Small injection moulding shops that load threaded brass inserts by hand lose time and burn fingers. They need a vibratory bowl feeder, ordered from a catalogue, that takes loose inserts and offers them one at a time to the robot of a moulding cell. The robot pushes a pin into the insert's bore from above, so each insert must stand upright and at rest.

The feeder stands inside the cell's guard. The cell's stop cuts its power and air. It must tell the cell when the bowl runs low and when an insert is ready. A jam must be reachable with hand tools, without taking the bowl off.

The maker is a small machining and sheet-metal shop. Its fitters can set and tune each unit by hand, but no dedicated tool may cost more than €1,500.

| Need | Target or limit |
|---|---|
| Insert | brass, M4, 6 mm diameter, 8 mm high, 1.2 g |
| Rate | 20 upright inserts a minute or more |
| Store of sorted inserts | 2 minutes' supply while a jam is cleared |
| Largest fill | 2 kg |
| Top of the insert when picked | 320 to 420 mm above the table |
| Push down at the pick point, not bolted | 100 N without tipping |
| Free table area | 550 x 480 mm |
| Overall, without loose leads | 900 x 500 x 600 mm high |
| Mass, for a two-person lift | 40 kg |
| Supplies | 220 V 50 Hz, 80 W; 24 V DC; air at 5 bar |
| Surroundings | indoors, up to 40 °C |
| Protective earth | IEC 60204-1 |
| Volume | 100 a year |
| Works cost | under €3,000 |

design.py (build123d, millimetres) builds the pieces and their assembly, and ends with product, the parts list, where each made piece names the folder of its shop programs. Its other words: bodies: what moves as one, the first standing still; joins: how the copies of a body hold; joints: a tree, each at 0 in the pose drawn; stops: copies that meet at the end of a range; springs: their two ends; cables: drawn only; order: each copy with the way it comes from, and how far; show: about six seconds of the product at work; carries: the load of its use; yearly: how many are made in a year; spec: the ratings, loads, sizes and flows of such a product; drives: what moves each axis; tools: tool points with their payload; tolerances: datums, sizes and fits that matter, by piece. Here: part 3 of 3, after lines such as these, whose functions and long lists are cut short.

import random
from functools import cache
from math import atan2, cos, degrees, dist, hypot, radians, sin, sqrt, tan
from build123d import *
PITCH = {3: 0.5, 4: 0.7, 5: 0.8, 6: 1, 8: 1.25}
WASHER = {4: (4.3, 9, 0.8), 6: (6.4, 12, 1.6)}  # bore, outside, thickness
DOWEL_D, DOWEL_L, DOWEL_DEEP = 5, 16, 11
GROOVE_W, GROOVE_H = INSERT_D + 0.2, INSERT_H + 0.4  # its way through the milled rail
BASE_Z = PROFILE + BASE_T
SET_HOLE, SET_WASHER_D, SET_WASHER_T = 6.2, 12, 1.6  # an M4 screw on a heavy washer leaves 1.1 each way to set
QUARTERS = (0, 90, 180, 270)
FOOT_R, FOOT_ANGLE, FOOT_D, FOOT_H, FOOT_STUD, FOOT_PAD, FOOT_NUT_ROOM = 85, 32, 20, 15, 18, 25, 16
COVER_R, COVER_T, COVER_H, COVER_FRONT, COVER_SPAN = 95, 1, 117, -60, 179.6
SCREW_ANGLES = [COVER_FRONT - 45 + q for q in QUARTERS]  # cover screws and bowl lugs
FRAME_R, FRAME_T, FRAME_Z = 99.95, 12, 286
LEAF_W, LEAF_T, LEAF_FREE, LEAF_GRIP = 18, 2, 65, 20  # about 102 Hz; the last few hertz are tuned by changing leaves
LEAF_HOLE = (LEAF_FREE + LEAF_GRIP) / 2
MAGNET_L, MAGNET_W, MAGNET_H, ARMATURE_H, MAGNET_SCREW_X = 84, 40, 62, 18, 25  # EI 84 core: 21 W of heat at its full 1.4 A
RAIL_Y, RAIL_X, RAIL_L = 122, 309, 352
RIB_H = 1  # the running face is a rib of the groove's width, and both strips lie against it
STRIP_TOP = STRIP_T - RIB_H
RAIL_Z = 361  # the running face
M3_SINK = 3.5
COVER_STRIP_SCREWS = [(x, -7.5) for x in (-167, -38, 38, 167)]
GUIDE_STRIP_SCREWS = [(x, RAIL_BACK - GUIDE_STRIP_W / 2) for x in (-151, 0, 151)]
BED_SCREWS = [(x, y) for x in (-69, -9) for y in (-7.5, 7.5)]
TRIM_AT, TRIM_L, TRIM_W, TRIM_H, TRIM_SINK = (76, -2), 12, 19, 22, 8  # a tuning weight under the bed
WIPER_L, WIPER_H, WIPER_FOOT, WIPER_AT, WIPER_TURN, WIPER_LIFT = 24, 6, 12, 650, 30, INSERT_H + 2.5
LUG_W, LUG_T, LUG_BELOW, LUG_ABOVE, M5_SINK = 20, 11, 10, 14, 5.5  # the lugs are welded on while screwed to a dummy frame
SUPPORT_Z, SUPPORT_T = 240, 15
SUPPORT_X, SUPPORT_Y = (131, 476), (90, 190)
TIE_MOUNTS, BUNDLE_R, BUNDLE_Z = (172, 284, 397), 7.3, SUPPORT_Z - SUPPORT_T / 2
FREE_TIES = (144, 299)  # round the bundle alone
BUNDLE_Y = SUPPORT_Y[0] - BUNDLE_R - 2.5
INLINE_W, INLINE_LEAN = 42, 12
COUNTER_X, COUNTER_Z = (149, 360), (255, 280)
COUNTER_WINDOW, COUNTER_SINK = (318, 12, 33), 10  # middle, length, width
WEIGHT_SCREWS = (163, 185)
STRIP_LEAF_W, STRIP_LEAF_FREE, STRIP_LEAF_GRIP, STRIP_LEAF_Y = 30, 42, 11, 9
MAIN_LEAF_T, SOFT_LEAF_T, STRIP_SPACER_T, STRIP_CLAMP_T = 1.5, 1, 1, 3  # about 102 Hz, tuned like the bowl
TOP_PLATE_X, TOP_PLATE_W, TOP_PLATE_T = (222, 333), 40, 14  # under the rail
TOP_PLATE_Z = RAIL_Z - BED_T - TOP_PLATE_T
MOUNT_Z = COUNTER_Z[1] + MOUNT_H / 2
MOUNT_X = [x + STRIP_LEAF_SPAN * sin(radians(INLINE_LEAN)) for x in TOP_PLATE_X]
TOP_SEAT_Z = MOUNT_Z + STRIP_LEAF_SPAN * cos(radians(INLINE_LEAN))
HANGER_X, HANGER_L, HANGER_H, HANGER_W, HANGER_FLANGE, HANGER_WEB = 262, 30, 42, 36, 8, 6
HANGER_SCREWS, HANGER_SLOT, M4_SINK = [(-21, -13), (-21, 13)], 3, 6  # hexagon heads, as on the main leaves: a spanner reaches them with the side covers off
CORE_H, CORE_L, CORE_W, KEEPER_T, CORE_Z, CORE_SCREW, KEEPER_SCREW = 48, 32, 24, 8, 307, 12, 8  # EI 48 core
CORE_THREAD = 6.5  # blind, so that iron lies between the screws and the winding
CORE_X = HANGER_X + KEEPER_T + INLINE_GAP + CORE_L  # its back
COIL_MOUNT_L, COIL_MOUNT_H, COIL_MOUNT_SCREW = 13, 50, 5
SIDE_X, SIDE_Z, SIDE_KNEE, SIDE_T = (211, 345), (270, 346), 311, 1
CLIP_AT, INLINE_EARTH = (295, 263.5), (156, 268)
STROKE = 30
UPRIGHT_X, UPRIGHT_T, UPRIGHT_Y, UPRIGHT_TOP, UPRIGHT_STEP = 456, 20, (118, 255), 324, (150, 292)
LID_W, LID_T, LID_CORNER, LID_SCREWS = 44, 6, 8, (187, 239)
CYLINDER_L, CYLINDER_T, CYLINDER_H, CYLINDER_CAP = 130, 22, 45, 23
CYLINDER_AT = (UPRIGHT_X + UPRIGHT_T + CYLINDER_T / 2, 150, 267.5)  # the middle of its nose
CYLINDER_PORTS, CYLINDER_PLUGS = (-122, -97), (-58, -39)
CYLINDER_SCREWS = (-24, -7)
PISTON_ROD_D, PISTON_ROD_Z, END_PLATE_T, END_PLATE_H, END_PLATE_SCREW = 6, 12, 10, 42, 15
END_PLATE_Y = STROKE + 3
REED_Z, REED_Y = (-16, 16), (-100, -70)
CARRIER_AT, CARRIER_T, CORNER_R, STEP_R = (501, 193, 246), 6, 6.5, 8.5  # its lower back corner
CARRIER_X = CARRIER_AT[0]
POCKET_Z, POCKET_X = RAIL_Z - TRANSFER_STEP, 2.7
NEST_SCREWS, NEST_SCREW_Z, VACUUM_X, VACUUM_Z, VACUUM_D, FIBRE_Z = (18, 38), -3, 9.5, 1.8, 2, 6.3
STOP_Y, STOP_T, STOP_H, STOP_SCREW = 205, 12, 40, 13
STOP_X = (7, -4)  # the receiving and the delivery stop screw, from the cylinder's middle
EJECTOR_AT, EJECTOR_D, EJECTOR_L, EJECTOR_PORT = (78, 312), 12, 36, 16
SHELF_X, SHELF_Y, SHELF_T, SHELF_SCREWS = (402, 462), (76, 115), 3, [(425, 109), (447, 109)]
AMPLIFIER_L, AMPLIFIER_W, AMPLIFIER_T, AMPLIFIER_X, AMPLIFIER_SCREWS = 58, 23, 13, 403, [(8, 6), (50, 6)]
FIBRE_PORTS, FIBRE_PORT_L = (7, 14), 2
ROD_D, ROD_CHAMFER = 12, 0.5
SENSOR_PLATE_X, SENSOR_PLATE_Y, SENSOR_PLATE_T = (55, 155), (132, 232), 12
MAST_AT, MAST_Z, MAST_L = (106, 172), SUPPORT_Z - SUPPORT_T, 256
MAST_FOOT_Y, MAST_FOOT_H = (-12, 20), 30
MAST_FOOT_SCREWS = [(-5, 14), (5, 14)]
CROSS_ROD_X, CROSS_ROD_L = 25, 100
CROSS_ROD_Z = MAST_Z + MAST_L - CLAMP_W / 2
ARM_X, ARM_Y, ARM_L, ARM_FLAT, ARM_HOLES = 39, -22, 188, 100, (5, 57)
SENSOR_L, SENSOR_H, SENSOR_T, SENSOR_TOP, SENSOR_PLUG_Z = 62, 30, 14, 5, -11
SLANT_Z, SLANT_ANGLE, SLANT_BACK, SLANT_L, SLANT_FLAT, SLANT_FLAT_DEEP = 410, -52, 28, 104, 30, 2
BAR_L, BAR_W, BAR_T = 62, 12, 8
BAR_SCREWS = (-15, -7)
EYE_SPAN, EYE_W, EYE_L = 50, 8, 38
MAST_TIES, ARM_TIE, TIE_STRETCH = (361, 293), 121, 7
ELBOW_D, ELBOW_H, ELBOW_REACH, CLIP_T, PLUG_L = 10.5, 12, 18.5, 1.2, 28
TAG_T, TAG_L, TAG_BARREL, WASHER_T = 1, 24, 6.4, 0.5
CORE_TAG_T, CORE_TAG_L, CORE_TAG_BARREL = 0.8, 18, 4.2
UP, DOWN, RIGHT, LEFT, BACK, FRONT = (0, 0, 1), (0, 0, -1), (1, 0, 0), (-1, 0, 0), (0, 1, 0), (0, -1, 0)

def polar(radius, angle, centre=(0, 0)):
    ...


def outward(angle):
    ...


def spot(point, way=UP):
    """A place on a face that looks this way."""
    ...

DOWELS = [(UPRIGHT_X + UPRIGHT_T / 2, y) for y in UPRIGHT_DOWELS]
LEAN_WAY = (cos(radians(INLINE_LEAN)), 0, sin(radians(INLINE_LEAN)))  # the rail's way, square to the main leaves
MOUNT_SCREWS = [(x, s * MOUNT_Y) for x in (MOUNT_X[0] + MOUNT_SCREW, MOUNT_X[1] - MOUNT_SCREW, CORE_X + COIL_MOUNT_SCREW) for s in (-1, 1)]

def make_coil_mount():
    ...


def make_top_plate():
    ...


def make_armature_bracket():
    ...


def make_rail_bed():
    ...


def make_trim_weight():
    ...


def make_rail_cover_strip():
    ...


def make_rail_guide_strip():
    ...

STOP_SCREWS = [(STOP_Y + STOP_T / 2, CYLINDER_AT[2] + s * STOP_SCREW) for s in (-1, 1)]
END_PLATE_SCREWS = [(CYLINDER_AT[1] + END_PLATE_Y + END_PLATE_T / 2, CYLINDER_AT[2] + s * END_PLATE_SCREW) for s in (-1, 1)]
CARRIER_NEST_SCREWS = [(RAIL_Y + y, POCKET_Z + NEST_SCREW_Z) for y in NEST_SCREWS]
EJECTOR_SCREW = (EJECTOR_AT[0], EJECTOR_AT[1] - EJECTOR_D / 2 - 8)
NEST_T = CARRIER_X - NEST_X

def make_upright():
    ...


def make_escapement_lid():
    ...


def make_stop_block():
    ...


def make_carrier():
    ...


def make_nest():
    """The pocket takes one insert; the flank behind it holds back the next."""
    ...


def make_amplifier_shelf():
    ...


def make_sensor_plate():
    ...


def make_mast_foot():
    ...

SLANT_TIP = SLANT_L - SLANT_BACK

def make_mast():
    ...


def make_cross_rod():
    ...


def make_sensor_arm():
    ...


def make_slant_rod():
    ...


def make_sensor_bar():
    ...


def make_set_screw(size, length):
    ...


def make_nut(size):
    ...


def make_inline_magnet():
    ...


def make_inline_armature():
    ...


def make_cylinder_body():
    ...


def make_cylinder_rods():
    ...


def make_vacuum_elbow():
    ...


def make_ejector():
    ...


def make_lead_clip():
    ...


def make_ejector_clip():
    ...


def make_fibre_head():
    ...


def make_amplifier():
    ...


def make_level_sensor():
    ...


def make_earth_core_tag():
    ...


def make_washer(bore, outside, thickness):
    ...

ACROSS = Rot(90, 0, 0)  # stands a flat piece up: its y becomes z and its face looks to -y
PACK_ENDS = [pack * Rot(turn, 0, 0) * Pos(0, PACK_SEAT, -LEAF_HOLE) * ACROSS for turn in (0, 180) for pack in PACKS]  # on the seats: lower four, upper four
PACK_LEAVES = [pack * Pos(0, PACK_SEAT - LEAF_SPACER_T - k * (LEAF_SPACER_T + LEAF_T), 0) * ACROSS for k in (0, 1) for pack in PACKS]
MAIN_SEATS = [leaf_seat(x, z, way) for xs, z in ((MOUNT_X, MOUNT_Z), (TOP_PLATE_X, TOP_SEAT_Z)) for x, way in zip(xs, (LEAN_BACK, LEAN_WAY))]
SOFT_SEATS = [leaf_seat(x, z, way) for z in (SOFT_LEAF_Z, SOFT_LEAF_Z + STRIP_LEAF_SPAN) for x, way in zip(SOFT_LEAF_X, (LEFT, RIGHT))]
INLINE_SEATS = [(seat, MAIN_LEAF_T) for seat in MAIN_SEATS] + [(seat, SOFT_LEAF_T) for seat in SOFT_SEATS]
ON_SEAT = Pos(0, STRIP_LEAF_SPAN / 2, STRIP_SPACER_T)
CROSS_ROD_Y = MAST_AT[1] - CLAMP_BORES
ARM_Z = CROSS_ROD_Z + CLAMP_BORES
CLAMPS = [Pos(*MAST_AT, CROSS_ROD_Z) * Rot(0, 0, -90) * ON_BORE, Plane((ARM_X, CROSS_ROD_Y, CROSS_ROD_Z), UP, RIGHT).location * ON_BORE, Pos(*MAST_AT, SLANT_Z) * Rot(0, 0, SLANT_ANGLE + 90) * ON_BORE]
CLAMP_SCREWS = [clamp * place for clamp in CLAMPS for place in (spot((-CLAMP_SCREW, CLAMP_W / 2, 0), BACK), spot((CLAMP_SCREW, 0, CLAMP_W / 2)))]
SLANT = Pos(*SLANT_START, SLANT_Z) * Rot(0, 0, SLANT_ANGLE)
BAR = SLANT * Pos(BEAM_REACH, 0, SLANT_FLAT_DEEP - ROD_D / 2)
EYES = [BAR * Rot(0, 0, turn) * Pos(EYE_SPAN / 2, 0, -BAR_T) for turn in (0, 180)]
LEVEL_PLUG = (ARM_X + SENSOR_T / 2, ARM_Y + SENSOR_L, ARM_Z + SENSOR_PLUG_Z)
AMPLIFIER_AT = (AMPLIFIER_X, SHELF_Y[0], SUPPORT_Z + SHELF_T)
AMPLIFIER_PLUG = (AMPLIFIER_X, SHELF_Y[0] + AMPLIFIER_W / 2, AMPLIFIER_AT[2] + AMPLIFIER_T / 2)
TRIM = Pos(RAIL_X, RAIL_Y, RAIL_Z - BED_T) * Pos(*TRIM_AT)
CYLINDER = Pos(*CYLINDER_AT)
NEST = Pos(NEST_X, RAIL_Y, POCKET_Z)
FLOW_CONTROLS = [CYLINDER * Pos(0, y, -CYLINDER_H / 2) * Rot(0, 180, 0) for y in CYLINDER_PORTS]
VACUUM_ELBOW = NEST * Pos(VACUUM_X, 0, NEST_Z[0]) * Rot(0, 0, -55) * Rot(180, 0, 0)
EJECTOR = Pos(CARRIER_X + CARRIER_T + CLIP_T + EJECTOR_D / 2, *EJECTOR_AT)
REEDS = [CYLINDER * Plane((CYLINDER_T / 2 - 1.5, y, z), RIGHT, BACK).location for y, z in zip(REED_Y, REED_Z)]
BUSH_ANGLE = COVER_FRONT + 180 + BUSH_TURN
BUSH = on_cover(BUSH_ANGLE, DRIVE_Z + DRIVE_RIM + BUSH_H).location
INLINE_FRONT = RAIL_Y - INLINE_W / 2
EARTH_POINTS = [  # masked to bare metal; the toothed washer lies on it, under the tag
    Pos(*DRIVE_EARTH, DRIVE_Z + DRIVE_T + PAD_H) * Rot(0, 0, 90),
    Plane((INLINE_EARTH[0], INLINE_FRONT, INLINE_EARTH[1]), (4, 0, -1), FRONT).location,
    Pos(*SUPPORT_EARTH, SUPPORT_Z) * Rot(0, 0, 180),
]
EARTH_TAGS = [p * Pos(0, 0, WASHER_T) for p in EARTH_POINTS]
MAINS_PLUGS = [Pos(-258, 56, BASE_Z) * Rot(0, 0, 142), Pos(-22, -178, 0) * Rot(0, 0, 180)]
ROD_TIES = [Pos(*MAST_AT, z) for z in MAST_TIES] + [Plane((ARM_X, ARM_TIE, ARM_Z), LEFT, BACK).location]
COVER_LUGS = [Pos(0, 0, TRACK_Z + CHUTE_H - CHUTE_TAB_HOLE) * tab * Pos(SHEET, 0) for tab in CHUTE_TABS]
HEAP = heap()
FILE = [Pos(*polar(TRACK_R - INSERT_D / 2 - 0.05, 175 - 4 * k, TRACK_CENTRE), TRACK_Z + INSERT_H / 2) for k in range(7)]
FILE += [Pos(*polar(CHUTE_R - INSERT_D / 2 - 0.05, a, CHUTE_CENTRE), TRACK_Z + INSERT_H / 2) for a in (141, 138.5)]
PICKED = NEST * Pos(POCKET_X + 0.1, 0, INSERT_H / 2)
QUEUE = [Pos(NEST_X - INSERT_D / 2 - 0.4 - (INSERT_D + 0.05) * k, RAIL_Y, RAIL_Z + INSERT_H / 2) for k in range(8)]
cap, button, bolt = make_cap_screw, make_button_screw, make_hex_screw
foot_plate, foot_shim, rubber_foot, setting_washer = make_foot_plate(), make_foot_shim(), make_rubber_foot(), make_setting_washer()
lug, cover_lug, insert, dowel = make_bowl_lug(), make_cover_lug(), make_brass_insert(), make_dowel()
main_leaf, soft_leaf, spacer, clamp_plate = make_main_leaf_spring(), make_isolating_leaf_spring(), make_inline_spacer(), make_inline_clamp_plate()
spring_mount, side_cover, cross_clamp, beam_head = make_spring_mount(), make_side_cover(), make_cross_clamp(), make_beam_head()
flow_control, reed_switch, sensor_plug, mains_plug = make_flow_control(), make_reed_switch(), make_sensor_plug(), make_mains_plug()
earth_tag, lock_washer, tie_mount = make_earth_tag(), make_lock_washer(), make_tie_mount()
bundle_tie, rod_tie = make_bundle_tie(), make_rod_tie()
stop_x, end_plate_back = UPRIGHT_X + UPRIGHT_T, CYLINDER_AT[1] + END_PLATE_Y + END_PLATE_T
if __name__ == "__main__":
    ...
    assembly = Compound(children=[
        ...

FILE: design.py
        *[spot((x, RAIL_Y, COUNTER_Z[0] + COUNTER_SINK), DOWN) * cap(6, 25) for x in WEIGHT_SCREWS],  # Weight screw
        *[Pos(x, RAIL_Y, MOUNT_Z) * Rot(0, turn, 0) * spring_mount for x, turn in zip(MOUNT_X, (180, 0))],  # Spring mount
        Pos(CORE_X, RAIL_Y, COUNTER_Z[1]) * make_coil_mount(),  # Coil mount-1
        *[spot((x, RAIL_Y + y, COUNTER_Z[0] + COUNTER_SINK), DOWN) * cap(4, 25) for x, y in MOUNT_SCREWS],  # Mount screw
        Pos(CORE_X, RAIL_Y, CORE_Z) * make_inline_magnet(),  # Inline magnet-1
        *[spot((CORE_X + COIL_MOUNT_L - M4_SINK, RAIL_Y, CORE_Z + s * CORE_SCREW), RIGHT) * cap(4, 12) for s in (-1, 1)],  # Coil screw
        Pos(HANGER_X, RAIL_Y, CORE_Z) * make_inline_armature(),  # Inline armature-1
        Pos(HANGER_X, RAIL_Y, TOP_PLATE_Z) * make_armature_bracket(),  # Armature bracket-1
        *[spot((HANGER_X - HANGER_WEB, RAIL_Y, CORE_Z + s * KEEPER_SCREW), LEFT) * cap(3, 12) for s in (-1, 1)],  # Armature screw
        Pos(HANGER_X, RAIL_Y, TOP_PLATE_Z) * make_top_plate(),  # Top plate-1
        *[spot((HANGER_X + x, RAIL_Y + y, TOP_PLATE_Z - HANGER_FLANGE), DOWN) * make_washer(*WASHER[4]) for x, y in HANGER_SCREWS],  # Bracket washer
        *[spot((HANGER_X + x, RAIL_Y + y, TOP_PLATE_Z - HANGER_FLANGE - WASHER[4][2]), DOWN) * bolt(4, 16) for x, y in HANGER_SCREWS],  # Bracket screw
        *[seat * ON_SEAT * main_leaf for seat in MAIN_SEATS[:2]],  # Main leaf spring
        *[seat * ON_SEAT * soft_leaf for seat in SOFT_SEATS[:2]],  # Isolating leaf spring
        *[seat * spacer for seat, _ in INLINE_SEATS],  # Inline spacer
        *[seat * Pos(0, 0, STRIP_SPACER_T + t) * clamp_plate for seat, t in INLINE_SEATS],  # Inline clamp plate
        *[seat * Pos(s * STRIP_LEAF_Y, 0, STRIP_SPACER_T + t + STRIP_CLAMP_T) * bolt(4, 12) for seat, t in INLINE_SEATS for s in (-1, 1)],  # Leaf screw
        *[Pos(SIDE_X[0], y, SIDE_Z[0]) * ACROSS * side_cover for y in (INLINE_FRONT, INLINE_FRONT + INLINE_W + SIDE_T)],  # Side cover
        Plane((CLIP_AT[0], INLINE_FRONT, CLIP_AT[1] - 10.5), UP, FRONT).location * make_lead_clip(),  # Lead clip-1
        spot((CLIP_AT[0], INLINE_FRONT - 2 * CLIP_T, CLIP_AT[1]), FRONT) * button(4, 8),  # Clip screw-1
        Pos(RAIL_X, RAIL_Y, RAIL_Z) * make_rail_bed(),  # Rail bed-1
        TRIM * make_trim_weight(),  # Trim weight-1
        TRIM * spot((0, 0, TRIM_SINK - TRIM_H), DOWN) * cap(4, 20),  # Trim screw-1
        Pos(RAIL_X, RAIL_Y, RAIL_Z) * make_rail_cover_strip(),  # Rail cover strip-1
        Pos(RAIL_X, RAIL_Y, RAIL_Z) * make_rail_guide_strip(),  # Rail guide strip-1
        *[Pos(RAIL_X + x, RAIL_Y + y, RAIL_Z - RIB_H - M3_SINK) * cap(3, 16) for x, y in BED_SCREWS],  # Rail screw
        *[Pos(RAIL_X + x, RAIL_Y + y, RAIL_Z + STRIP_TOP - M3_SINK) * cap(3, 16) for x, y in COVER_STRIP_SCREWS + GUIDE_STRIP_SCREWS],  # Rail screw
        Pos(UPRIGHT_X, UPRIGHT_Y[0], SUPPORT_Z) * make_upright(),  # Upright-1
        *[Pos(*p, SUPPORT_Z - DOWEL_L / 2) * dowel for p in DOWELS],  # Dowel
        Pos(UPRIGHT_X, UPRIGHT_STEP[0], UPRIGHT_TOP) * make_escapement_lid(),  # Escapement lid-1
        *[Pos(UPRIGHT_X + UPRIGHT_T / 2, y, UPRIGHT_TOP + LID_T) * cap(5, 16) for y in LID_SCREWS],  # Lid screw
        CYLINDER * make_cylinder_body(),  # Cylinder body-1
        CYLINDER * make_cylinder_rods(),  # Cylinder rods-1
        *[CYLINDER * spot((CYLINDER_T / 2 - M5_SINK, y, 0), RIGHT) * cap(5, 25) for y in CYLINDER_SCREWS],  # Cylinder screw
        *[p * flow_control for p in FLOW_CONTROLS],  # Flow control
        *[p * reed_switch for p in REEDS],  # Reed switch
        Pos(stop_x, STOP_Y, CYLINDER_AT[2]) * make_stop_block(),  # Stop block-1
        *[spot((stop_x + CYLINDER_T, *p), RIGHT) * cap(5, 30) for p in STOP_SCREWS],  # Block screw
        spot((CYLINDER_AT[0] + STOP_X[0], end_plate_back + 35, CYLINDER_AT[2]), BACK) * make_set_screw(5, 35),  # Receiving stop screw-1
        spot((CYLINDER_AT[0] + STOP_X[1], CYLINDER_AT[1] + STROKE + 20, CYLINDER_AT[2]), BACK) * make_set_screw(5, 20),  # Delivery stop screw-1
        *[spot((CYLINDER_AT[0] + x, y, CYLINDER_AT[2]), BACK) * make_nut(5) for x, y in zip(STOP_X, (STOP_Y + STOP_T, end_plate_back))],  # Lock nut
        Pos(*CARRIER_AT) * make_carrier(),  # Carrier-1
        *[spot((CARRIER_X + CARRIER_T, *p), RIGHT) * cap(4, 12) for p in END_PLATE_SCREWS],  # Carrier screw
        *[spot((CARRIER_X + CARRIER_T, *p), RIGHT) * setting_washer for p in CARRIER_NEST_SCREWS],  # Setting washer
        *[spot((CARRIER_X + CARRIER_T + SET_WASHER_T, *p), RIGHT) * cap(4, 12) for p in CARRIER_NEST_SCREWS],  # Carrier screw
        NEST * make_nest(),  # Nest-1
        NEST * spot((NEST_T, 0, FIBRE_Z), RIGHT) * make_fibre_head(),  # Fibre sensor head-1
        VACUUM_ELBOW * make_vacuum_elbow(),  # Vacuum elbow-1
        EJECTOR * make_ejector(),  # Ejector-1
        Plane((CARRIER_X + CARRIER_T, *EJECTOR_AT), DOWN, RIGHT).location * make_ejector_clip(),  # Ejector clip-1
        spot((CARRIER_X + CARRIER_T + 2 * CLIP_T, *EJECTOR_SCREW), RIGHT) * button(4, 8),  # Clip screw-2
        Pos(SHELF_X[0], SHELF_Y[0], SUPPORT_Z) * make_amplifier_shelf(),  # Amplifier shelf-1
        *[Pos(*p, SUPPORT_Z + SHELF_T) * cap(4, 12) for p in SHELF_SCREWS],  # Shelf screw
        Pos(*AMPLIFIER_AT) * make_amplifier(),  # Fibre amplifier-1
        *[spot((AMPLIFIER_X + x, SHELF_Y[0] + y, SUPPORT_Z), DOWN) * cap(3, 8) for x, y in AMPLIFIER_SCREWS],  # Amplifier screw
        Pos(*MAST_AT, MAST_Z) * make_sensor_plate(),  # Sensor plate-1
        Pos(*MAST_AT, MAST_Z) * make_mast_foot(),  # Mast foot-1
        *[spot((MAST_AT[0] + x, MAST_AT[1] + y, MAST_Z - SENSOR_PLATE_T), DOWN) * cap(4, 20) for x, y in MAST_FOOT_SCREWS],  # Mast foot screw
        spot((MAST_AT[0], MAST_AT[1] - ROD_D / 2 - 8, MAST_Z + MAST_FOOT_H / 2), FRONT) * cap(4, 8),  # Mast screw-1
        Pos(*MAST_AT, MAST_Z) * Rot(0, -90, 0) * make_mast(),  # Mast-1
        *[p * cross_clamp for p in CLAMPS],  # Cross clamp
        *[p * cap(4, 20) for p in CLAMP_SCREWS],  # Pinch screw
        Pos(CROSS_ROD_X, CROSS_ROD_Y, CROSS_ROD_Z) * make_cross_rod(),  # Cross rod-1
        Plane((ARM_X, ARM_Y, ARM_Z), BACK, RIGHT).location * make_sensor_arm(),  # Sensor arm-1
        Pos(ARM_X, ARM_Y, ARM_Z) * make_level_sensor(),  # Level sensor-1
        *[spot((ARM_X + SENSOR_T, ARM_Y + y, ARM_Z), RIGHT) * cap(3, 20) for y in ARM_HOLES],  # Sensor screw
        *[spot(p, way) * sensor_plug for p, way in ((LEVEL_PLUG, BACK), (AMPLIFIER_PLUG, LEFT))],  # Sensor plug

        SLANT * Pos(SLANT_TIP, 0, 0) * Rot(0, 180, 0) * make_slant_rod(),  # Slant rod-1
        BAR * make_sensor_bar(),  # Sensor bar-1
        *[BAR * spot((x, 0, -BAR_T), DOWN) * cap(3, 16) for x in BAR_SCREWS],  # Bar screw
        *[p * beam_head for p in EYES],  # Beam sensor head
        *[p * Pos(0, 0, BAR_T - M3_SINK) * cap(3, 12) for p in EYES],  # Head screw
        EARTH_TAGS[0] * make_earth_core_tag(),  # Earth core tag-1
        *[p * earth_tag for p in EARTH_TAGS[1:]],  # Earth tag
        *[p * lock_washer for p in EARTH_POINTS],  # Lock washer
        *[p * Pos(0, 0, t) * button(4, 8) for p, t in zip(EARTH_TAGS, (CORE_TAG_T, TAG_T, TAG_T))],  # Earth screw
        *[Pos(x, SUPPORT_Y[0], BUNDLE_Z) * tie_mount for x in TIE_MOUNTS],  # Tie mount
        *[Pos(x, BUNDLE_Y, BUNDLE_Z) * Rot(0, 90, 0) * bundle_tie for x in TIE_MOUNTS + FREE_TIES],  # Cable tie
        *[p * rod_tie for p in ROD_TIES],  # Rod tie
        *[p * mains_plug for p in MAINS_PLUGS],  # Mains plug
        *[p * insert for p in [PICKED, *QUEUE, *FILE, *HEAP]],  # Brass insert
    ])


# ---------------------------------------------------------------- leads and tubes


def point_on(place, x=0, y=0, z=0):
    return tuple((place * Pos(x, y, z)).position)


def way_of(place, x=0, y=0, z=0):
    return tuple(Vector(point_on(place, x, y, z)) - place.position)


def cable(diameter, finish, *points):
    """A smooth run. A point is (x, y, z), or (point, direction), or (body, point, direction)."""
    stops = [p if isinstance(p[0], str) else ("frame", *p) if len(p) == 2 else ("frame", p, None) for p in points]
    through = []
    for k, (body, at, way) in enumerate(stops):
        legs = [Vector(b[1]) - Vector(a[1]) for a, b in zip(stops, stops[1:])][max(k - 1, 0) : k + 1]
        way = Vector(way) if way else sum((leg / leg.length**2 for leg in legs), Vector())
        through.append([body, [round(v, 2) for v in at], [round(v, 3) for v in way.normalized()]])
    return {"d": diameter, "finish": finish, "through": through}


def curl(start, heading, toward, radius, angle, drift=(0, 0, 0)):
    """Points and directions on an arc, which may drift aside as it goes."""
    ahead, side, steps = Vector(heading).normalized(), Vector(toward).normalized(), angle // 30
    turns = [(k / steps, radians(30 * k)) for k in range(steps + 1)]
    return [(Vector(start) + (ahead * sin(a) + side * (1 - cos(a))) * radius + Vector(drift) * t, (ahead * cos(a) + side * sin(a)) * radius * radians(angle) + drift) for t, a in turns]


def bundle(dy, dz, last=TIE_MOUNTS[-1]):
    """Through the ties on the support plate, then behind the bowl drive and down to the baseplate."""
    y, z = BUNDLE_Y + dy, BUNDLE_Z + dz
    run = [((x, y, z), LEFT) for x in sorted(TIE_MOUNTS + FREE_TIES, reverse=True) if x <= last]
    return run + behind(dy, dz)


def behind(dy, dz):
    return [(100, 84 + dy, 231 + dz), (40, 112 + dy, 214 + dz), (-50, 128 + dy, 165 + dz), (-135, 105 + dy, 100 + dz), (-182 - dy, 62 + dy, 62 + dz)]


def on_base(diameter, *points):
    return [(p[0], p[1], BASE_Z + diameter / 2 + 0.3 + (p[2] if len(p) > 2 else 0)) for p in points]


def tube_from(place):
    return (point_on(place, ELBOW_REACH - 12, 0, ELBOW_H), way_of(place, 1)), (point_on(place, ELBOW_REACH + 2, 0, ELBOW_H), way_of(place, 1))


def tag_end(place, length=TAG_L, barrel=TAG_BARREL):
    return (point_on(place, length, 0, barrel / 2), way_of(place, 1))


def plug_end(place):
    return (point_on(place, 0, 0, 4), way_of(place, 1))


def down_the_mast(dx, dy):
    x, y = MAST_AT[0] + 9 + dx, MAST_AT[1] + dy
    return [*[((x, y, z), DOWN) for z in MAST_TIES], (x + 6, y - 8, 255), (x + 3, y - 30, 233), (104 + dx, 116, 235 + dy), (76 + dx, 98, 232 + dy)]


BLUE, BLACK, GREY, EARTH = "#1f6fd0 plastic", "black rubber", "#a4aaad plastic", "#6f9a3c plastic"
REED_BACK = CYLINDER_AT[1] - CYLINDER_L
REED_X = CYLINDER_AT[0] + CYLINDER_T / 2 - 1.5
CLIP_LOOP = (CLIP_AT[0], INLINE_FRONT - 2.5 - CLIP_T, CLIP_AT[1] - 10.5)
SLEEVE_END = (484, 70, 232)  # here the twin fibre leaves its sleeve and parts
BOWL_LEAD = [(point_on(BUSH, 0, 0, 8), way_of(BUSH, z=1)), (-110, 88, 180), (-132, 50, 100), (-160, 8, 58), (-205, 18, 52), plug_end(MAINS_PLUGS[0])]
LEAD_SHEATH = ((*polar(68, BUSH_ANGLE), BUSH.position.Z), outward(BUSH_ANGLE))  # from here on the earth core runs inside the bowl's lead
CABLES = [
    cable(4, BLUE, *tube_from(FLOW_CONTROLS[0]), (444, 42, 230), (424, 69, 229), *bundle(-4.1, -2.4), *on_base(4, (-205, 5, 5), (-208, -36), (-188, -66), (-140, -66), (-95, -52), (-66, -62), (-58, -98), (-42, -134), (-15, -164), (27, -177), (62, -161), (76, -128), (64, -96), (45, -60))),
    cable(4, BLUE, *tube_from(FLOW_CONTROLS[1]), (445, 62, 232), (422, 72, 233), *bundle(-4.1, 2.4), *on_base(4, (-196, 12, 9), (-190, -16, 4), (-168, -27), (-138, -28), (-90, -25))),
    cable(4, BLUE, ("shuttle", point_on(EJECTOR, 0, -2, 0), FRONT), ("shuttle", point_on(EJECTOR, 0, -14, 0), FRONT), (513, 34, 294), (510, 34, 252), (497, 62, 224), (455, 70, 224), (415, 75, 232), *bundle(0, 4.7), *on_base(4, (-186, 20, 12), (-172, -2, 5), (-140, -12, 1), (-95, -10))),
    cable(4, "white plastic", *[("shuttle", *p) for p in tube_from(VACUUM_ELBOW)], ("shuttle", point_on(EJECTOR, 0, EJECTOR_PORT, 11), DOWN), ("shuttle", point_on(EJECTOR, 0, EJECTOR_PORT, 2), DOWN)),
    cable(3, "white plastic", *[("shuttle", *p) for p in curl(point_on(NEST, NEST_T + 4, 0, FIBRE_Z), RIGHT, (0, -2, -1), 12, 90)], ("shuttle", (517, 80, 342), None), (519, 44, 296), (514, 56, 250), (SLEEVE_END, LEFT)),
    *[cable(1.2, "black plastic", (SLEEVE_END, LEFT), (473 + k, 71 + 2 * k, 239 + k), (472 + k, 76 + 5 * k, 247), ((AMPLIFIER_X + AMPLIFIER_L + FIBRE_PORT_L, SHELF_Y[0] + y, AMPLIFIER_PLUG[2]), LEFT)) for k, y in enumerate(FIBRE_PORTS)],
    cable(4, BLACK, ((AMPLIFIER_X - PLUG_L, *AMPLIFIER_PLUG[1:]), LEFT), (361, 93, 251), *curl((356, 108, 251), BACK, RIGHT, 13, 270, (0, 0, -5)), (340, 89, 244), *bundle(4.1, 2.4, 300), *on_base(4, (-186, 22, 4), (-212, -6, 4), (-224, -42), (-212, -70), (-188, -86), (-158, -90), (-125, -84))),
    cable(2, GREY, (point_on(REEDS[0]), FRONT), ((REED_X, REED_BACK, CYLINDER_AT[2] + REED_Z[0]), FRONT), (486, -10, 251), *curl((476, -32, 250), (-1, -3, 0), (-3, 1, 0), 8, 210), (470, 4, 244), (476, 30, 222), (455, 56, 222), *bundle(-3.2, -5.5), *on_base(2, (-184, 0, 12), (-178, -66, 8), (-150, -106), (-134, -134), (-148, -158), (-180, -166), (-214, -152), (-226, -120), (-208, -92, 5), (-178, -92, 5))),
    cable(2, GREY, (point_on(REEDS[1]), FRONT), ((REED_X, REED_BACK, CYLINDER_AT[2] + REED_Z[1]), FRONT), (484, -12, 266), *curl((475, -34, 255), (-1, -3, 0), (-3, 1, 0), 7, 210), (472, 6, 246), (472, 32, 240), (456, 54, 236), *bundle(-6.4, 0), *on_base(2, (-180, 0, 15), (-184, -70, 11), (-204, -112, 3), (-204, -138, 3), (-182, -148, 3), (-156, -136, 3), (-152, -108, 5), (-186, -84, 8), (-230, -84, 5), (-282, -100))),
    cable(5, BLACK, ((HANGER_X + 12.5, INLINE_FRONT + 6, CORE_Z - 15.5), DOWN), (270, 107, 274), (276, 100, 257), (Vector(CLIP_LOOP) - (5, 0, 0), RIGHT), *curl(Vector(CLIP_LOOP) + (33, 0, 0), RIGHT, (0, -5, -6), 17, 180), *bundle(4.2, -2.4, 300), *on_base(5, (-186, 30, 8), (-160, -6, 9), (-120, -36, 5), (-40, -46, 1), (30, -60, 1), (52, -100, 1), (56, -135, 5)), (44, -168, 36), (16, -180, 10), plug_end(MAINS_PLUGS[1])),
    cable(6, BLACK, ((*polar(39, BUSH_ANGLE), BUSH.position.Z), outward(BUSH_ANGLE)), *BOWL_LEAD),
    cable(2, EARTH, tag_end(EARTH_TAGS[0], CORE_TAG_L, CORE_TAG_BARREL), (-40, 33, 180), (-37, 37, 203), LEAD_SHEATH, *BOWL_LEAD),
    cable(4, BLACK, ((LEVEL_PLUG[0], LEVEL_PLUG[1] + PLUG_L, LEVEL_PLUG[2]), BACK), (38, 88, 474), (19, 108, 484), (10, 128, 492), (-10, 122, 494), (-10, 102, 492), (12, 104, 486), (point_on(ROD_TIES[2], 9), BACK), (20, 146, 480), (32, 172, 468), (70, 166, 464), (108, 150, 438), (119, 150, 400), *down_the_mast(0, -2.5), *behind(4, 5)[1:], *on_base(4, (-184, 0, 18), (-178, -62, 14), (-198, -104, 3), (-232, -109), (-257, -88), (-256, -62), (-232, -48, 4), (-202, -54, 8))),
    *[cable(2.5, BLACK, (point_on(eye, 0, s * EYE_W / 2, -6), way_of(eye, y=s)), *loop, (150, 166, 398), (126, 168, 386), *down_the_mast(1.5 - 2.5 * k, 1 + 2 * k), *behind(6, -4 * s)[1:], *on_base(2.5, (-170, 20, 6), (-140, 2 + 4 * k, 3), (-60, -30, 2), (-36, -96), (-18, -120 - 6 * k), (16, -106 - 6 * k)))
      for k, (eye, s, loop) in enumerate(zip(EYES, (1, -1), ([(204, 112, 402), (198, 124, 420), (174, 146, 420)], [(176, 150, 398), (188, 128, 414), *curl((190, 112, 422), FRONT, (2, 0, -1), 9, 180), (182, 152, 408)])))],
    cable(4.2, EARTH, tag_end(EARTH_TAGS[1]), *curl((194, 96, 259), RIGHT, (0, -1, -2), 17, 180), *bundle(0, -4.7, 200), *on_base(4.2, (-178, 26, 14), (-150, -6, 14), (-116, -32, 10), (-40, -40, 6), (24, -56, 6), (46, -96, 1), (46, -132, 6)), (34, -163, 40), (8, -168, 12), (-44, -162, 3)),
    cable(4.2, EARTH, tag_end(EARTH_TAGS[2]), (344, 108, 243), (328, 88, 243), (314, 80, 236), *bundle(0, 0, 300), *on_base(4.2, (-192, 24, 18), (-168, -12, 18), (-124, -28, 12), (-70, -22, 1))),
]

# ---------------------------------------------------------------- product

AL, PROFILE_AL, STEEL, SHEET_STEEL, STAINLESS, SPRING = "aluminium 6061-T6", "aluminium 6063-T6", "mild steel S235", "steel DC01", "stainless steel 304", "spring steel"
CREAM, BOWL_BLUE, PRIMER = "#d8d3c0 paint", "#1763b8 paint", "#151a14 paint"  # the primer lies under the lining
MADE = {
    (PROFILE_AL, "anodised aluminium"): ["Runner", "Post runner", "Leg", "Post"],
    (AL, "anodised aluminium"): ["Baseplate", "Platform", "Support plate", "Top plate", "Upright", "Escapement lid", "Stop block", "Carrier", "Amplifier shelf", "Sensor plate", "Mast foot", "Cross clamp"],
    (AL, "black anodised aluminium"): ["Sensor bar"],
    (STEEL, "zinc steel"): ["Foot plate", "Magnet bracket", "Bowl clamp plate", "Inline clamp plate"],
    (SHEET_STEEL, "zinc steel"): ["Foot shim", "Bowl spacer", "Inline spacer"],
    (STEEL, "blackened steel"): ["Inline base", "Counterweight", "Rear weight", "Spring mount", "Coil mount", "Armature bracket", "Trim weight"],
    (SPRING, "blackened steel"): ["Bowl leaf spring", "Main leaf spring", "Isolating leaf spring"],
    ("cast iron", "#34382f paint"): ["Drive base"],
    ("aluminium A356", "aluminium"): ["Upper frame"],
    (SHEET_STEEL, CREAM): ["Front drive cover", "Rear drive cover", "Side cover"],
    (STAINLESS, BOWL_BLUE): ["Bowl wall", "Guide wall", "Track end plate", "Chute brace"],
    (STAINLESS, PRIMER): ["Bowl floor", "Spiral", "Spiral ramp"],
    (STAINLESS, "stainless steel"): ["Bowl hub", "Banked floor", "Track floor", "Pan floor", "Track wall", "Guide stay", "Chute cover", "Cover lug", "Pan end plate", "Wiper", "Deflector", "Bowl lug", "Mast", "Cross rod", "Sensor arm", "Slant rod"],
    ("stainless steel 420", "stainless steel"): ["Rail bed", "Rail cover strip", "Rail guide strip"],
    ("steel C45", "nickel"): ["Nest"],
}
SCREWS = {  # all on the two drives, the bowl, the rail and the escapement go in with thread lock, but for the earth screws and the set screws that have lock nuts
    "ISO4762 M3x8": ["Amplifier screw", "Chute screw"], "ISO4762 M3x12": ["Armature screw", "Head screw"], "ISO4762 M3x16": ["Rail screw", "Bar screw"], "ISO4762 M3x20": ["Sensor screw"],
    "ISO4762 M4x8": ["Mast screw"], "ISO4762 M4x12": ["Carrier screw", "Shelf screw", "Coil screw"], "ISO4017 M4x12": ["Leaf screw"], "ISO4017 M4x16": ["Bracket screw"],
    "ISO4762 M4x20": ["Foot screw", "Trim screw", "Mast foot screw", "Pinch screw"], "ISO4762 M4x25": ["Mount screw"],
    "ISO4762 M5x16": ["Lug screw", "Lid screw"], "ISO4762 M5x25": ["Cylinder screw"], "ISO4762 M5x30": ["Block screw"],
    "ISO4762 M6x12": ["Slot screw"], "ISO4762 M6x16": ["Gusset screw"], "ISO4762 M6x20": ["Magnet screw"], "ISO4762 M6x25": ["Support screw", "Weight screw"],
    "ISO4762 M6x35": ["Pull screw"], "ISO4762 M8x25": ["Spring bolt"], "ISO4762 M8x40": ["Centre screw"],
    "ISO7380 M4x8": ["Cover screw", "Clip screw", "Earth screw"], "ISO7380 M8x25": ["Core screw"],
    "ISO4026 M5x35": ["Receiving stop screw"], "ISO4026 M5x20": ["Delivery stop screw"], "ISO4026 M6x30": ["Jack screw"], "ISO4026 M5x8": ["Levelling screw"],
    "ISO4032 M5": ["Lock nut"], "ISO4032 M6": ["Jack nut", "Foot nut"], "ISO7089 M4": ["Bracket washer"], "ISO7089 M6": ["Support washer"], "ISO2338 5x16": ["Dowel"],
}
BRIGHT_SCREWS = ["Core screw", "Gusset screw", "Foot screw", "Pinch screw", "Mast screw", "Shelf screw", "Clip screw", "Earth screw"]


def thread(size, start, way, length, male=False, pitch=None):
    return {"male": male, "d": size, "pitch": pitch or PITCH[size], "from": list(start), "to": [a + length * b for a, b in zip(start, way)]}


def bought(name, material, finish, grams, *threads, **more):
    return {"bought": name, "material": material, "finish": finish, "grams": grams, **({"threads": list(threads)} if threads else {}), **more}


BOWL_SOLENOID = "AC solenoid for bowl feeders, EI 84, potted, 220 V 50 Hz 1.4 A, with armature"
INLINE_SOLENOID = "AC solenoid for inline feeders, EI 48, potted, class B, 2150 turns, 220 V 50 Hz 0.3 A, with armature"
AIR_CYLINDER = "twin-rod air cylinder 12 x 40, magnetic piston, 113 N at 5 bar"
PIECES = {name: {"folder": name.lower().replace(" ", "_"), "material": material, "finish": finish} for (material, finish), names in MADE.items() for name in names}
PIECES["Bowl wall"]["inside"] = PRIMER
PIECES["Stop block"]["threads"] = [thread(5, (CYLINDER_T / 2 + STOP_X[0], 0, 0), BACK, STOP_T)]
PIECES |= {name: {"bought": size, **({"finish": "zinc steel"} if name in BRIGHT_SCREWS else {})} for size, names in SCREWS.items() for name in names}
PIECES |= {
    "Hammer nut": bought("hammer nut for profile 30, slot 8, M6, steel", "mild steel", "zinc steel", 3.2, thread(6, (0, 0, 1.6), DOWN, 5.8)),
    "Gusset": bought("die-cast corner bracket 60 wide for profile 30 x 60", "aluminium", "aluminium", 112),
    "Rubber foot": bought("rubber buffer mount 20 x 15 M6, two studs 18 mm", "rubber", "black rubber", 21, thread(6, (0, 0, FOOT_H), UP, FOOT_STUD, True), thread(6, (0, 0, 0), DOWN, FOOT_STUD, True)),
    "Setting washer": bought("heavy washer DIN 7349 M4, 4.3 x 12 x 1.6, zinc steel", "mild steel", "zinc steel", 1.2),
    "Bowl magnet": bought(BOWL_SOLENOID, "steel", "black plastic", 1560, *[thread(6, (s * MAGNET_SCREW_X, 0, 0), UP, 12) for s in (-1, 1)]),
    "Bowl armature": bought(BOWL_SOLENOID, "steel", "steel", 460, *[thread(6, (s * MAGNET_SCREW_X, 0, ARMATURE_H), DOWN, 14) for s in (-1, 1)]),
    "Inline magnet": bought(INLINE_SOLENOID, "steel", "black plastic", 290, *[thread(4, (0, 0, s * CORE_SCREW), LEFT, CORE_THREAD) for s in (-1, 1)]),
    "Inline armature": bought(INLINE_SOLENOID, "steel", "steel", 69, *[thread(3, (0, 0, s * KEEPER_SCREW), RIGHT, KEEPER_T) for s in (-1, 1)]),
    "Cylinder body": bought(AIR_CYLINDER, "aluminium", "anodised aluminium", 270, *[thread(5, (0, y, -CYLINDER_H / 2), UP, 6) for y in CYLINDER_PORTS]),
    "Cylinder rods": bought(AIR_CYLINDER, "stainless steel", "stainless steel", 95, thread(5, (STOP_X[1], END_PLATE_Y, 0), BACK, END_PLATE_T),
                            *[thread(4, (CARRIER_X - CYLINDER_AT[0], END_PLATE_Y + END_PLATE_T / 2, s * END_PLATE_SCREW), LEFT, 8) for s in (-1, 1)]),
    "Flow control": bought("push-in elbow with one-way flow control M5, 4 mm tube, swivelling", "brass", "nickel", 7, thread(5, (0, 0, 0), DOWN, 4, True)),
    "Vacuum elbow": bought("push-in elbow M5, 4 mm tube, swivelling", "brass", "nickel", 5, thread(5, (0, 0, 0), DOWN, 4, True)),
    "Ejector": bought("inline vacuum ejector, 0.5 nozzle, 4 mm push-in ports", "pbt", "#c9ccd2 plastic", 6),
    "Ejector clip": bought("nylon P-clip 12 mm, 10 wide, M4", "pa6", "white plastic", 1, flexible=True),
    "Lead clip": bought("nylon P-clip 5 mm, 10 wide, M4, black", "pa6", "black plastic", 0.6, flexible=True),
    "Reed switch": bought("reed switch for a 4 mm C-groove, 24 V, with lead", "pa6", "black plastic", 0.5),
    "Fibre sensor head": bought("reflective fibre optic head M3, with twin 1.2 mm high-flex fibre, least bend radius 4", "stainless steel", "stainless steel", 1, thread(3, (0, 0, 0), DOWN, 8.8, True)),
    "Fibre amplifier": bought("fibre optic sensor amplifier 24 V, M8 plug", "abs", "#5b7fd0 plastic", 25, thread(8, (0, AMPLIFIER_W / 2, AMPLIFIER_T / 2), LEFT, 7, True, 1), *[thread(3, (*p, 0), UP, 7) for p in AMPLIFIER_SCREWS]),
    "Level sensor": bought("photoelectric level sensor 24 V, 30 to 300 mm, M8 plug", "abs", "#5b7fd0 plastic", 40, thread(8, (SENSOR_T / 2, SENSOR_L, SENSOR_PLUG_Z), BACK, 7, True, 1)),
    "Sensor plug": bought("sensor plug M8, 4 pins, keyed, with lead", "tpu", "black plastic", 5, thread(8, (0, 0, 0), UP, 8, pitch=1)),
    "Beam sensor head": bought("side-looking through-beam sensor head 24 V, 8 x 8 x 38", "abs", "black plastic", 4, thread(3, (0, 0, 0), DOWN, 8)),
    "Cord bush": bought("strain relief bushing, hole 12 x 10.8, round cord 6", "pa6", "black plastic", 1.56),
    "Earth tag": bought("crimp ring terminal M4, 4-6 mm2", "copper", "tin", 1.8),
    "Earth core tag": bought("crimp ring terminal M4, 0.5-1.5 mm2", "copper", "tin", 0.8),
    "Bowl lining": bought("two-part polyurethane spray lining, 85 Shore A, 1 mm", "tpu", "#151a14 plastic", 130),
    "Lock washer": bought("toothed lock washer M4, DIN 6797 A, 4.3 x 8 x 0.5", "spring steel", "zinc steel", 0.13),
    "Tie mount": bought("self-adhesive cable tie mount 13 x 13", "pa66", "white plastic", 0.3),
    "Cable tie": bought("cable tie 2.5 x 100, nylon, 80 N", "pa66", "white plastic", 0.3, flexible=True),
    "Rod tie": bought("cable tie 2.5 x 100, nylon, 80 N", "pa66", "white plastic", 0.3, flexible=True),
    "Mains plug": bought("keyed 3-pin plug 250 V 6 A, shrouded, with earth", "pa66", "white plastic", 4),
    "Brass insert": bought("brass moulding insert M4, 6 x 8", "brass", "brass", 1.2, prop=True),
}


def some(name, *numbers):
    return [f"{name}-{k}" for k in numbers]


def run(name, first, last):
    return some(name, *range(first, last + 1))


def put(copies, way=UP, travel=60):
    return {"put": [copies] if isinstance(copies, str) else copies, "from": [round(v, 5) for v in way], "travel": travel}


def group(name, first, *steps):
    return {"group": name, "steps": [{"put": [first] if isinstance(first, str) else first}, *steps]}


def pack_steps(k):
    """A bowl spring pack is stood on the ledge of its lower seat, layer by layer, and bolted."""
    layers = [f"Bowl spacer-{k}", f"Bowl leaf spring-{k}", f"Bowl spacer-{k + 8}", f"Bowl leaf spring-{k + 4}", f"Bowl clamp plate-{k}", f"Spring bolt-{k}"]
    return [put(layer, way_of(PACK_ENDS[k - 1], z=1), 28) for layer in layers]


def pack_top_steps(k):
    """The upper frame's ledges rest on the leaves' ends, and the upper spacers slide in along them."""
    spacers = put(some("Bowl spacer", k + 4, k + 12), outward(QUARTERS[k - 1]))
    return [spacers, *[put(f"{name}-{k + 4}", way_of(PACK_ENDS[k + 3], z=1), 28) for name in ("Bowl clamp plate", "Spring bolt")]]


def leaf_steps(leaf, *seats, spacer_from=None):
    way = way_of(INLINE_SEATS[seats[0] - 1][0], z=1)
    screws = [f"Leaf screw-{2 * k - n}" for k in seats for n in (1, 0)]
    return [put(some("Inline spacer", *seats), spacer_from or way, 45 if spacer_from else 3), *([leaf] if leaf else []), put(some("Inline clamp plate", *seats), way, 3), put(screws, way, 13)]


def radial(name, first=1):
    return [put(f"{name}-{first + k}", outward(a), 25) for k, a in enumerate(SCREW_ANGLES)]


def pinch(k):
    return put(f"Pinch screw-{k}", way_of(CLAMP_SCREWS[k - 1], z=1), 25)


def earth_steps(k, tag):
    return [put(copy, way_of(EARTH_TAGS[k - 1], z=1), 15) for copy in (f"Lock washer-{k}", tag, f"Earth screw-{k}")]


FIRST_IN_FILE = 2 + len(QUEUE)
FIRST_IN_HEAP = FIRST_IN_FILE + len(FILE)
IN_RAIL, IN_FILE, IN_HEAP = (run("Brass insert", first, first + len(places) - 1) for first, places in ((2, QUEUE), (FIRST_IN_FILE, FILE), (FIRST_IN_HEAP, HEAP)))
WELDS = [  # TIG
    ("Bowl floor-1", "Bowl hub-1"), ("Bowl wall-1", "Bowl floor-1"), ("Spiral ramp-1", "Bowl floor-1"), ("Spiral-1", "Bowl wall-1"), ("Wiper-1", "Bowl wall-1"), ("Pan floor-1", "Bowl wall-1"),
    ("Pan end plate-1", "Pan floor-1"), ("Track floor-1", "Bowl wall-1"), ("Chute brace-1", "Bowl wall-1"), ("Chute brace-1", "Track floor-1"), ("Track wall-1", "Track floor-1"),
    ("Track wall-1", "Pan floor-1"), ("Track end plate-1", "Bowl wall-1"), ("Banked floor-1", "Bowl wall-1"), ("Banked floor-1", "Track wall-1"), ("Deflector-1", "Banked floor-1"),
    ("Guide wall-1", "Track floor-1"), ("Guide stay-1", "Guide wall-1"), ("Guide stay-1", "Bowl wall-1"), *[(lug, "Track floor-1") for lug in run("Cover lug", 1, 3)], *[(lug, "Bowl wall-1") for lug in run("Bowl lug", 1, 4)],
]
BOWL_WELDMENT = sorted({copy for pair in WELDS for copy in pair})

ORDER = [
    group("stand", "Baseplate-1", put(run("Leg", 1, 4) + ["Post-1"]), put(run("Core screw", 1, 6), DOWN),
          *[step for k in (1, 2) for step in (group(f"runner {k}", f"Runner-{k}", put(f"Hammer nut-{2 * k - 1}", FRONT, 240), put(f"Hammer nut-{2 * k}", BACK, 80)), put(f"@runner {k}", DOWN))],
          group("post runner", "Post runner-1", put(run("Hammer nut", 7, 8), BACK, 80)), put("@post runner", DOWN), put(run("Slot screw", 1, 4) + run("Slot screw", 7, 8))),
    {"put": ["@stand"]},
    put(run("Hammer nut", 5, 6), UP, 170), put("Gusset-1"), put(run("Slot screw", 5, 6), LEFT, 15), put(run("Gusset screw", 1, 2)),
    put("Platform-1"), put(run("Core screw", 7, 10)),
    group("bowl drive", "Drive base-1", put(run("Rubber foot", 1, 4), DOWN, 25), put(run("Foot plate", 1, 4), DOWN, 25), put(run("Foot nut", 1, 4), DOWN, 25),
          put(run("Levelling screw", 1, 8), UP, 12), *earth_steps(1, "Earth core tag-1"),
          group("bowl magnet", "Magnet bracket-1", put("Bowl magnet-1"), put(run("Magnet screw", 1, 2), DOWN), put(run("Jack screw", 1, 2), UP, 80)),
          put("@bowl magnet"), put(run("Pull screw", 1, 2), UP, 90), put(run("Jack nut", 1, 2)),
          group("upper frame", "Upper frame-1", put("Bowl armature-1", DOWN), put(run("Magnet screw", 3, 4))),
          *[step for k in range(1, 5) for step in pack_steps(k)], put("@upper frame"), *[step for k in range(1, 5) for step in pack_top_steps(k)],
          group("rear cover", "Rear drive cover-1", put("Cord bush-1", outward(BUSH_ANGLE), 15)),  # it is closed round the solenoid's lead first
          put("@rear cover", outward(COVER_FRONT + 180), 110), put("Front drive cover-1", outward(COVER_FRONT), 110), *radial("Cover screw")),
    put(run("Foot shim", 1, 4)), put("@bowl drive"), put(run("Setting washer", 1, 4), UP, 10), put(run("Foot screw", 1, 4), UP, 25),
    group("bowl", "Bowl hub-1", put("Bowl floor-1"), put("Spiral ramp-1"), put("Bowl wall-1", DOWN, 100), put("Spiral-1", UP, 100), put("Wiper-1", outward(WIPER_AT + 180), 30),
          put("Pan floor-1", DOWN), *radial("Bowl lug"), put("Pan end plate-1"), put("Track floor-1"), put("Banked floor-1"), put("Chute brace-1", DOWN), put("Track wall-1"),
          put("Track end plate-1"), put("Deflector-1"), put("Guide wall-1"), put("Guide stay-1"), put(run("Cover lug", 1, 3), DOWN),
          {"put": ["Bowl lining-1"], "in_place": "poured"}, put("Chute cover-1"), *[put(f"Chute screw-{k + 1}", way_of(p, 1), 15) for k, p in enumerate(COVER_LUGS)]),
    put("@bowl"), put("Centre screw-1"), *radial("Lug screw"),
    group("inline drive", "Counterweight-1",
          group("coil", "Coil mount-1", put("Inline magnet-1", LEFT), put(run("Coil screw", 1, 2), RIGHT)),
          put("@coil"), put(run("Mount screw", 5, 6), DOWN), *leaf_steps(put("Isolating leaf spring-2", UP, 100), 8),
          group("top", "Armature bracket-1", put("Inline armature-1", RIGHT), put(run("Armature screw", 1, 2), LEFT), put("Top plate-1"), put(run("Bracket washer", 1, 2), DOWN), put(run("Bracket screw", 1, 2), DOWN),
                *[step for k in (1, 2) for step in (*leaf_steps(put(f"Main leaf spring-{k}", FRONT), k + 2), put(f"Spring mount-{k}", FRONT), *leaf_steps(None, k, spacer_from=FRONT))]),
          put("@top", UP, 100), put(run("Mount screw", 1, 4), DOWN),
          put("Rear weight-1"), put(run("Weight screw", 1, 2), DOWN), *leaf_steps(put("Isolating leaf spring-1", LEFT), 7),
          put("Inline base-1", DOWN), *leaf_steps(None, 5, spacer_from=FRONT), *leaf_steps(None, 6, spacer_from=FRONT),
          put("Side cover-1", FRONT), put("Side cover-2", BACK), put(run("Cover screw", 5, 6), FRONT), put(run("Cover screw", 7, 8), BACK),
          put("Lead clip-1", FRONT), put("Clip screw-1", FRONT), *earth_steps(2, "Earth tag-1")),
    group("escapement", "Upright-1",
          group("cylinder", ["Cylinder body-1", "Cylinder rods-1"], put(run("Flow control", 1, 2), DOWN), put(run("Reed switch", 1, 2), FRONT, 90),
                put("Delivery stop screw-1", BACK), put("Lock nut-2", BACK)),
          put("@cylinder", RIGHT), put(run("Cylinder screw", 1, 2), RIGHT), put("Stop block-1", RIGHT), put(run("Block screw", 1, 2), RIGHT),
          put("Receiving stop screw-1", BACK), put("Lock nut-1", BACK), put("Escapement lid-1"), put(run("Lid screw", 1, 2)),
          group("shuttle", "Nest-1", put("Fibre sensor head-1", RIGHT), put("Vacuum elbow-1", DOWN), put("Carrier-1", RIGHT), put(run("Setting washer", 5, 6), RIGHT), put(run("Carrier screw", 3, 4), RIGHT),
                group("ejector", "Ejector-1", put("Ejector clip-1", FRONT)), put("@ejector", RIGHT), put("Clip screw-2", RIGHT)),
          put("@shuttle", RIGHT), put(run("Carrier screw", 1, 2), RIGHT)),
    put("Support plate-1", RIGHT, 100), put(run("Core screw", 11, 12)), put(run("Dowel", 1, 2)), put("@escapement"), put(run("Support screw", 3, 4), DOWN),
    put("Gusset-2"), put(run("Gusset screw", 3, 4)), put(run("Gusset screw", 5, 6), LEFT, 20),
    group("amplifier", "Amplifier shelf-1", put("Fibre amplifier-1"), put(run("Amplifier screw", 1, 2), DOWN), put("Sensor plug-2", LEFT)),
    put("@amplifier"), put(run("Shelf screw", 1, 2)), *earth_steps(3, "Earth tag-2"),
    put("@inline drive", UP, 150), put(run("Support washer", 1, 2), DOWN), put(run("Support screw", 1, 2), DOWN),
    put("Rail bed-1"), put(run("Rail screw", 1, 4)), put("Trim weight-1", FRONT), put("Trim screw-1", DOWN, 35), put(IN_RAIL[::2]), put(IN_RAIL[1::2]), put(["Rail cover strip-1", "Rail guide strip-1"]), put(run("Rail screw", 5, 11)),
    group("mast", "Sensor plate-1", put("Mast foot-1"), put(run("Mast foot screw", 1, 2), DOWN), put("Mast-1"), put("Mast screw-1", FRONT)),
    put("@mast", BACK, 120), put(run("Support screw", 5, 6), DOWN),
    group("rail sensor", "Sensor bar-1", put(run("Beam sensor head", 1, 2), DOWN), put(run("Head screw", 1, 2)), put("Slant rod-1"), put(run("Bar screw", 1, 2), DOWN),
          put("Cross clamp-3", outward(SLANT_ANGLE + 180)), pinch(6)),
    put("@rail sensor", UP, 100), pinch(5),
    group("level sensor", "Sensor arm-1", put("Level sensor-1", RIGHT), put(run("Sensor screw", 1, 2), RIGHT), put("Sensor plug-1", BACK, 15),
          put("Cross clamp-2", BACK), pinch(4), put("Cross rod-1", RIGHT), pinch(3), put("Cross clamp-1", RIGHT), pinch(2)),
    put("@level sensor"), pinch(1),
    put(run("Tie mount", 1, 3), FRONT), {"put": run("Cable tie", 1, 5) + run("Rod tie", 1, 3), "in_place": "tied"}, put(run("Mains plug", 1, 2)),
    put(["Brass insert-1", *IN_FILE], UP, 30), put(IN_HEAP, UP, 100),  # all inserts are poured into the bowl; running feeds them to track, rail and nest
]

# The bowl works at 0.09 to 0.11 degrees (1.1 to 2.2 g across the spiral), the rail at its full stroke (1.25 g); they feed 20 upright inserts a minute or more.
# Each controller's upper limit is set at this stroke, so that no armature reaches its poles.
TWIST, SHAKE = 0.3, 0.15
product = {
    "name": "Vibratory bowl feeder with inline rail and shuttle escapement",
    "yearly": 100,
    "pieces": PIECES,
    "bodies": {
        "frame": ["Baseplate-1"],  # the drive base on its rubber feet and the counterweight on its isolating leaves swing against what they drive
        "bowl": ["Upper frame-1", "Bowl armature-1", "Centre screw-1", *BOWL_WELDMENT, "Bowl lining-1", "Chute cover-1", *run("Chute screw", 1, 3),
                 *run("Magnet screw", 3, 4), *run("Lug screw", 1, 4), *run("Spring bolt", 5, 8),
                 *run("Bowl clamp plate", 5, 8), *run("Bowl spacer", 5, 8), *run("Bowl spacer", 13, 16), *IN_FILE, *IN_HEAP],
        "rail": ["Top plate-1", "Armature bracket-1", "Inline armature-1", "Rail bed-1", "Rail cover strip-1", "Rail guide strip-1", "Trim weight-1", "Trim screw-1", *run("Armature screw", 1, 2), *run("Bracket screw", 1, 2),
                 *run("Bracket washer", 1, 2), *run("Rail screw", 1, 11), *run("Inline spacer", 3, 4), *run("Inline clamp plate", 3, 4), *run("Leaf screw", 5, 8), *IN_RAIL],
        "shuttle": ["Cylinder rods-1", "Carrier-1", "Nest-1", "Fibre sensor head-1", "Vacuum elbow-1", "Ejector-1", "Ejector clip-1", "Clip screw-2", "Delivery stop screw-1", "Lock nut-2",
                    *run("Carrier screw", 1, 4), *run("Setting washer", 5, 6), "Brass insert-1"],
    },
    "joins": [
        *[[a, b, "weld"] for a, b in WELDS],
        *[[f"Cross clamp-{k}", bar, "clamp"] for k, bar in ((1, "Mast-1"), (1, "Cross rod-1"), (2, "Cross rod-1"), (2, "Sensor arm-1"), (3, "Mast-1"), (3, "Slant rod-1"))],
        *[["Bowl lining-1", steel, "glue"] for steel in ("Bowl floor-1", "Bowl wall-1", "Spiral-1")],  # it bonds to the primer as it cures
        *[[pin, "Support plate-1", "press"] for pin in run("Dowel", 1, 2)],
        ["Ejector clip-1", "Ejector-1", "clamp"], ["Cord bush-1", "Rear drive cover-1", "snap"],
        *[[switch, "Cylinder body-1", "press"] for switch in run("Reed switch", 1, 2)],  # each slides in its groove and is locked by its own grub screw
        *[[mount, "Support plate-1", "glue"] for mount in run("Tie mount", 1, 3)],  # self-adhesive
        *[[f"Cable tie-{k}", f"Tie mount-{k}", "tie"] for k in (1, 2, 3)],
        *[[f"Rod tie-{k}", bar, "tie"] for k, bar in ((1, "Mast-1"), (2, "Mast-1"), (3, "Sensor arm-1"))],
        ["Mains plug-1", "Baseplate-1", "rests"], ["Brass insert-1", "Nest-1", "rests"],
        *[[copy, under, "rests"] for copies, under in ((IN_RAIL, "Rail bed-1"), (IN_FILE, "Track floor-1"), (IN_HEAP, "Bowl lining-1")) for copy in copies],
    ],
    "joints": [
        {"name": "bowl", "type": "hinge", "on": "frame", "moves": "bowl", "at": [0, 0, FRAME_Z], "axis": DOWN, "range": [-TWIST, TWIST]},
        {"name": "rail", "type": "slide", "on": "frame", "moves": "rail", "at": [sum(TOP_PLATE_X) / 2, RAIL_Y, TOP_SEAT_Z], "axis": LEAN_WAY, "range": [-SHAKE, SHAKE]},  # a flat arc on its two leaves
        {"name": "shuttle", "type": "slide", "on": "frame", "moves": "shuttle", "at": CYLINDER_AT, "axis": FRONT, "range": [0, STROKE]},
    ],
    "stops": [
        {"joint": "shuttle", "at": 0, "between": ["Cylinder rods-1", "Receiving stop screw-1"]},
        {"joint": "shuttle", "at": STROKE, "between": ["Delivery stop screw-1", "Cylinder body-1"]},
    ],
    "springs": [  # they swing to both sides of their free shape, so they are fitted without preload
        *[{"copy": f"Bowl leaf spring-{k + 1}", "from": ["frame", point_on(p, 0, -LEAF_HOLE, LEAF_T / 2)], "to": ["bowl", point_on(p, 0, LEAF_HOLE, LEAF_T / 2)]} for k, p in enumerate(PACK_LEAVES)],
        *[{"copy": f"Main leaf spring-{k + 1}", "from": ["frame", point_on(MAIN_SEATS[k], z=STRIP_SPACER_T + MAIN_LEAF_T / 2)], "to": ["rail", point_on(MAIN_SEATS[k + 2], z=STRIP_SPACER_T + MAIN_LEAF_T / 2)]} for k in (0, 1)],
    ],
    "drives": [
        {"joint": "bowl", "by": ["Bowl magnet-1", "Bowl armature-1"], "rated": 5.5, "peak": 11, "speed": 69},  # 220 and 440 N of pull, through leaves that lean 20 degrees at R 70
        {"joint": "rail", "by": ["Inline magnet-1", "Inline armature-1"], "rated": 35, "peak": 70, "speed": 94},
        {"joint": "shuttle", "by": ["Cylinder body-1", "Cylinder rods-1"], "rated": 85, "peak": 113, "speed": 150},  # its pull and its push at 5 bar
    ],
    "tools": [{"on": "Nest-1", "at": point_on(NEST, POCKET_X), "payload_kg": 0.002}],
    "carries": [{"on": ["Bowl floor-1"], "newtons": 20}],  # the largest fill
    # Supplies, all from the host's cabinet, whose stop button cuts both coils and vents the air:
    #   220 V 50 Hz 1.4 A from the fused bowl controller: bowl solenoid, by the 6 mm three-core lead and plug 1; its earth core goes to the drive base
    #   220 V 50 Hz 0.3 A from the fused inline controller: inline solenoid, by the 5 mm three-core lead and plug 2; its earth core is bonded to the solenoid's iron
    #   protective earth from the cabinet's bar: a 4 mm2 wire each to counterweight and support plate, tied into the bundle
    #   24 V DC 0.2 A and five inputs: level sensor and fibre amplifier (4 mm leads), through-beam pair (2.5 mm leads), two reed switches (2 mm leads)
    #   air at 5 bar: the cylinder from a 5/2 valve (two blue tubes), the ejector from a 3/2 valve (the third)
    "cables": CABLES,
    "tolerances": {"together": [["Upright", "Support plate"]]},  # their dowel holes are reamed together
    "order": ORDER,
    "show": [
        *[{"move": {"bowl": s * TWIST, "rail": s * SHAKE}, "seconds": 0.15} for s in (1, -1) * 5],
        {"move": {"shuttle": STROKE, "bowl": TWIST, "rail": SHAKE}, "seconds": 1},
        *[{"move": {"bowl": s * TWIST, "rail": s * SHAKE}, "seconds": 0.15} for s in (-1, 1) * 4],
        {"move": {"shuttle": 0, "bowl": -TWIST, "rail": -SHAKE}, "seconds": 1},
        *[{"move": {"bowl": s * TWIST, "rail": s * SHAKE}, "seconds": 0.15} for s in (1, -1) * 4 + (0,)],
    ],
    "spec": {
        "grams": 31000,
        "volts": 220,
        "watts": 80,
        "flows": [{"of": "air", "bar": 0.6, "in": point_on(NEST, POCKET_X + GROOVE_W / 2 + 0.5, 0, VACUUM_Z), "out": point_on(VACUUM_ELBOW, ELBOW_REACH - 1, 0, ELBOW_H), "bore": 1.5}],  # the nest's vacuum: 0.6 bar below the room's pressure
    },
}
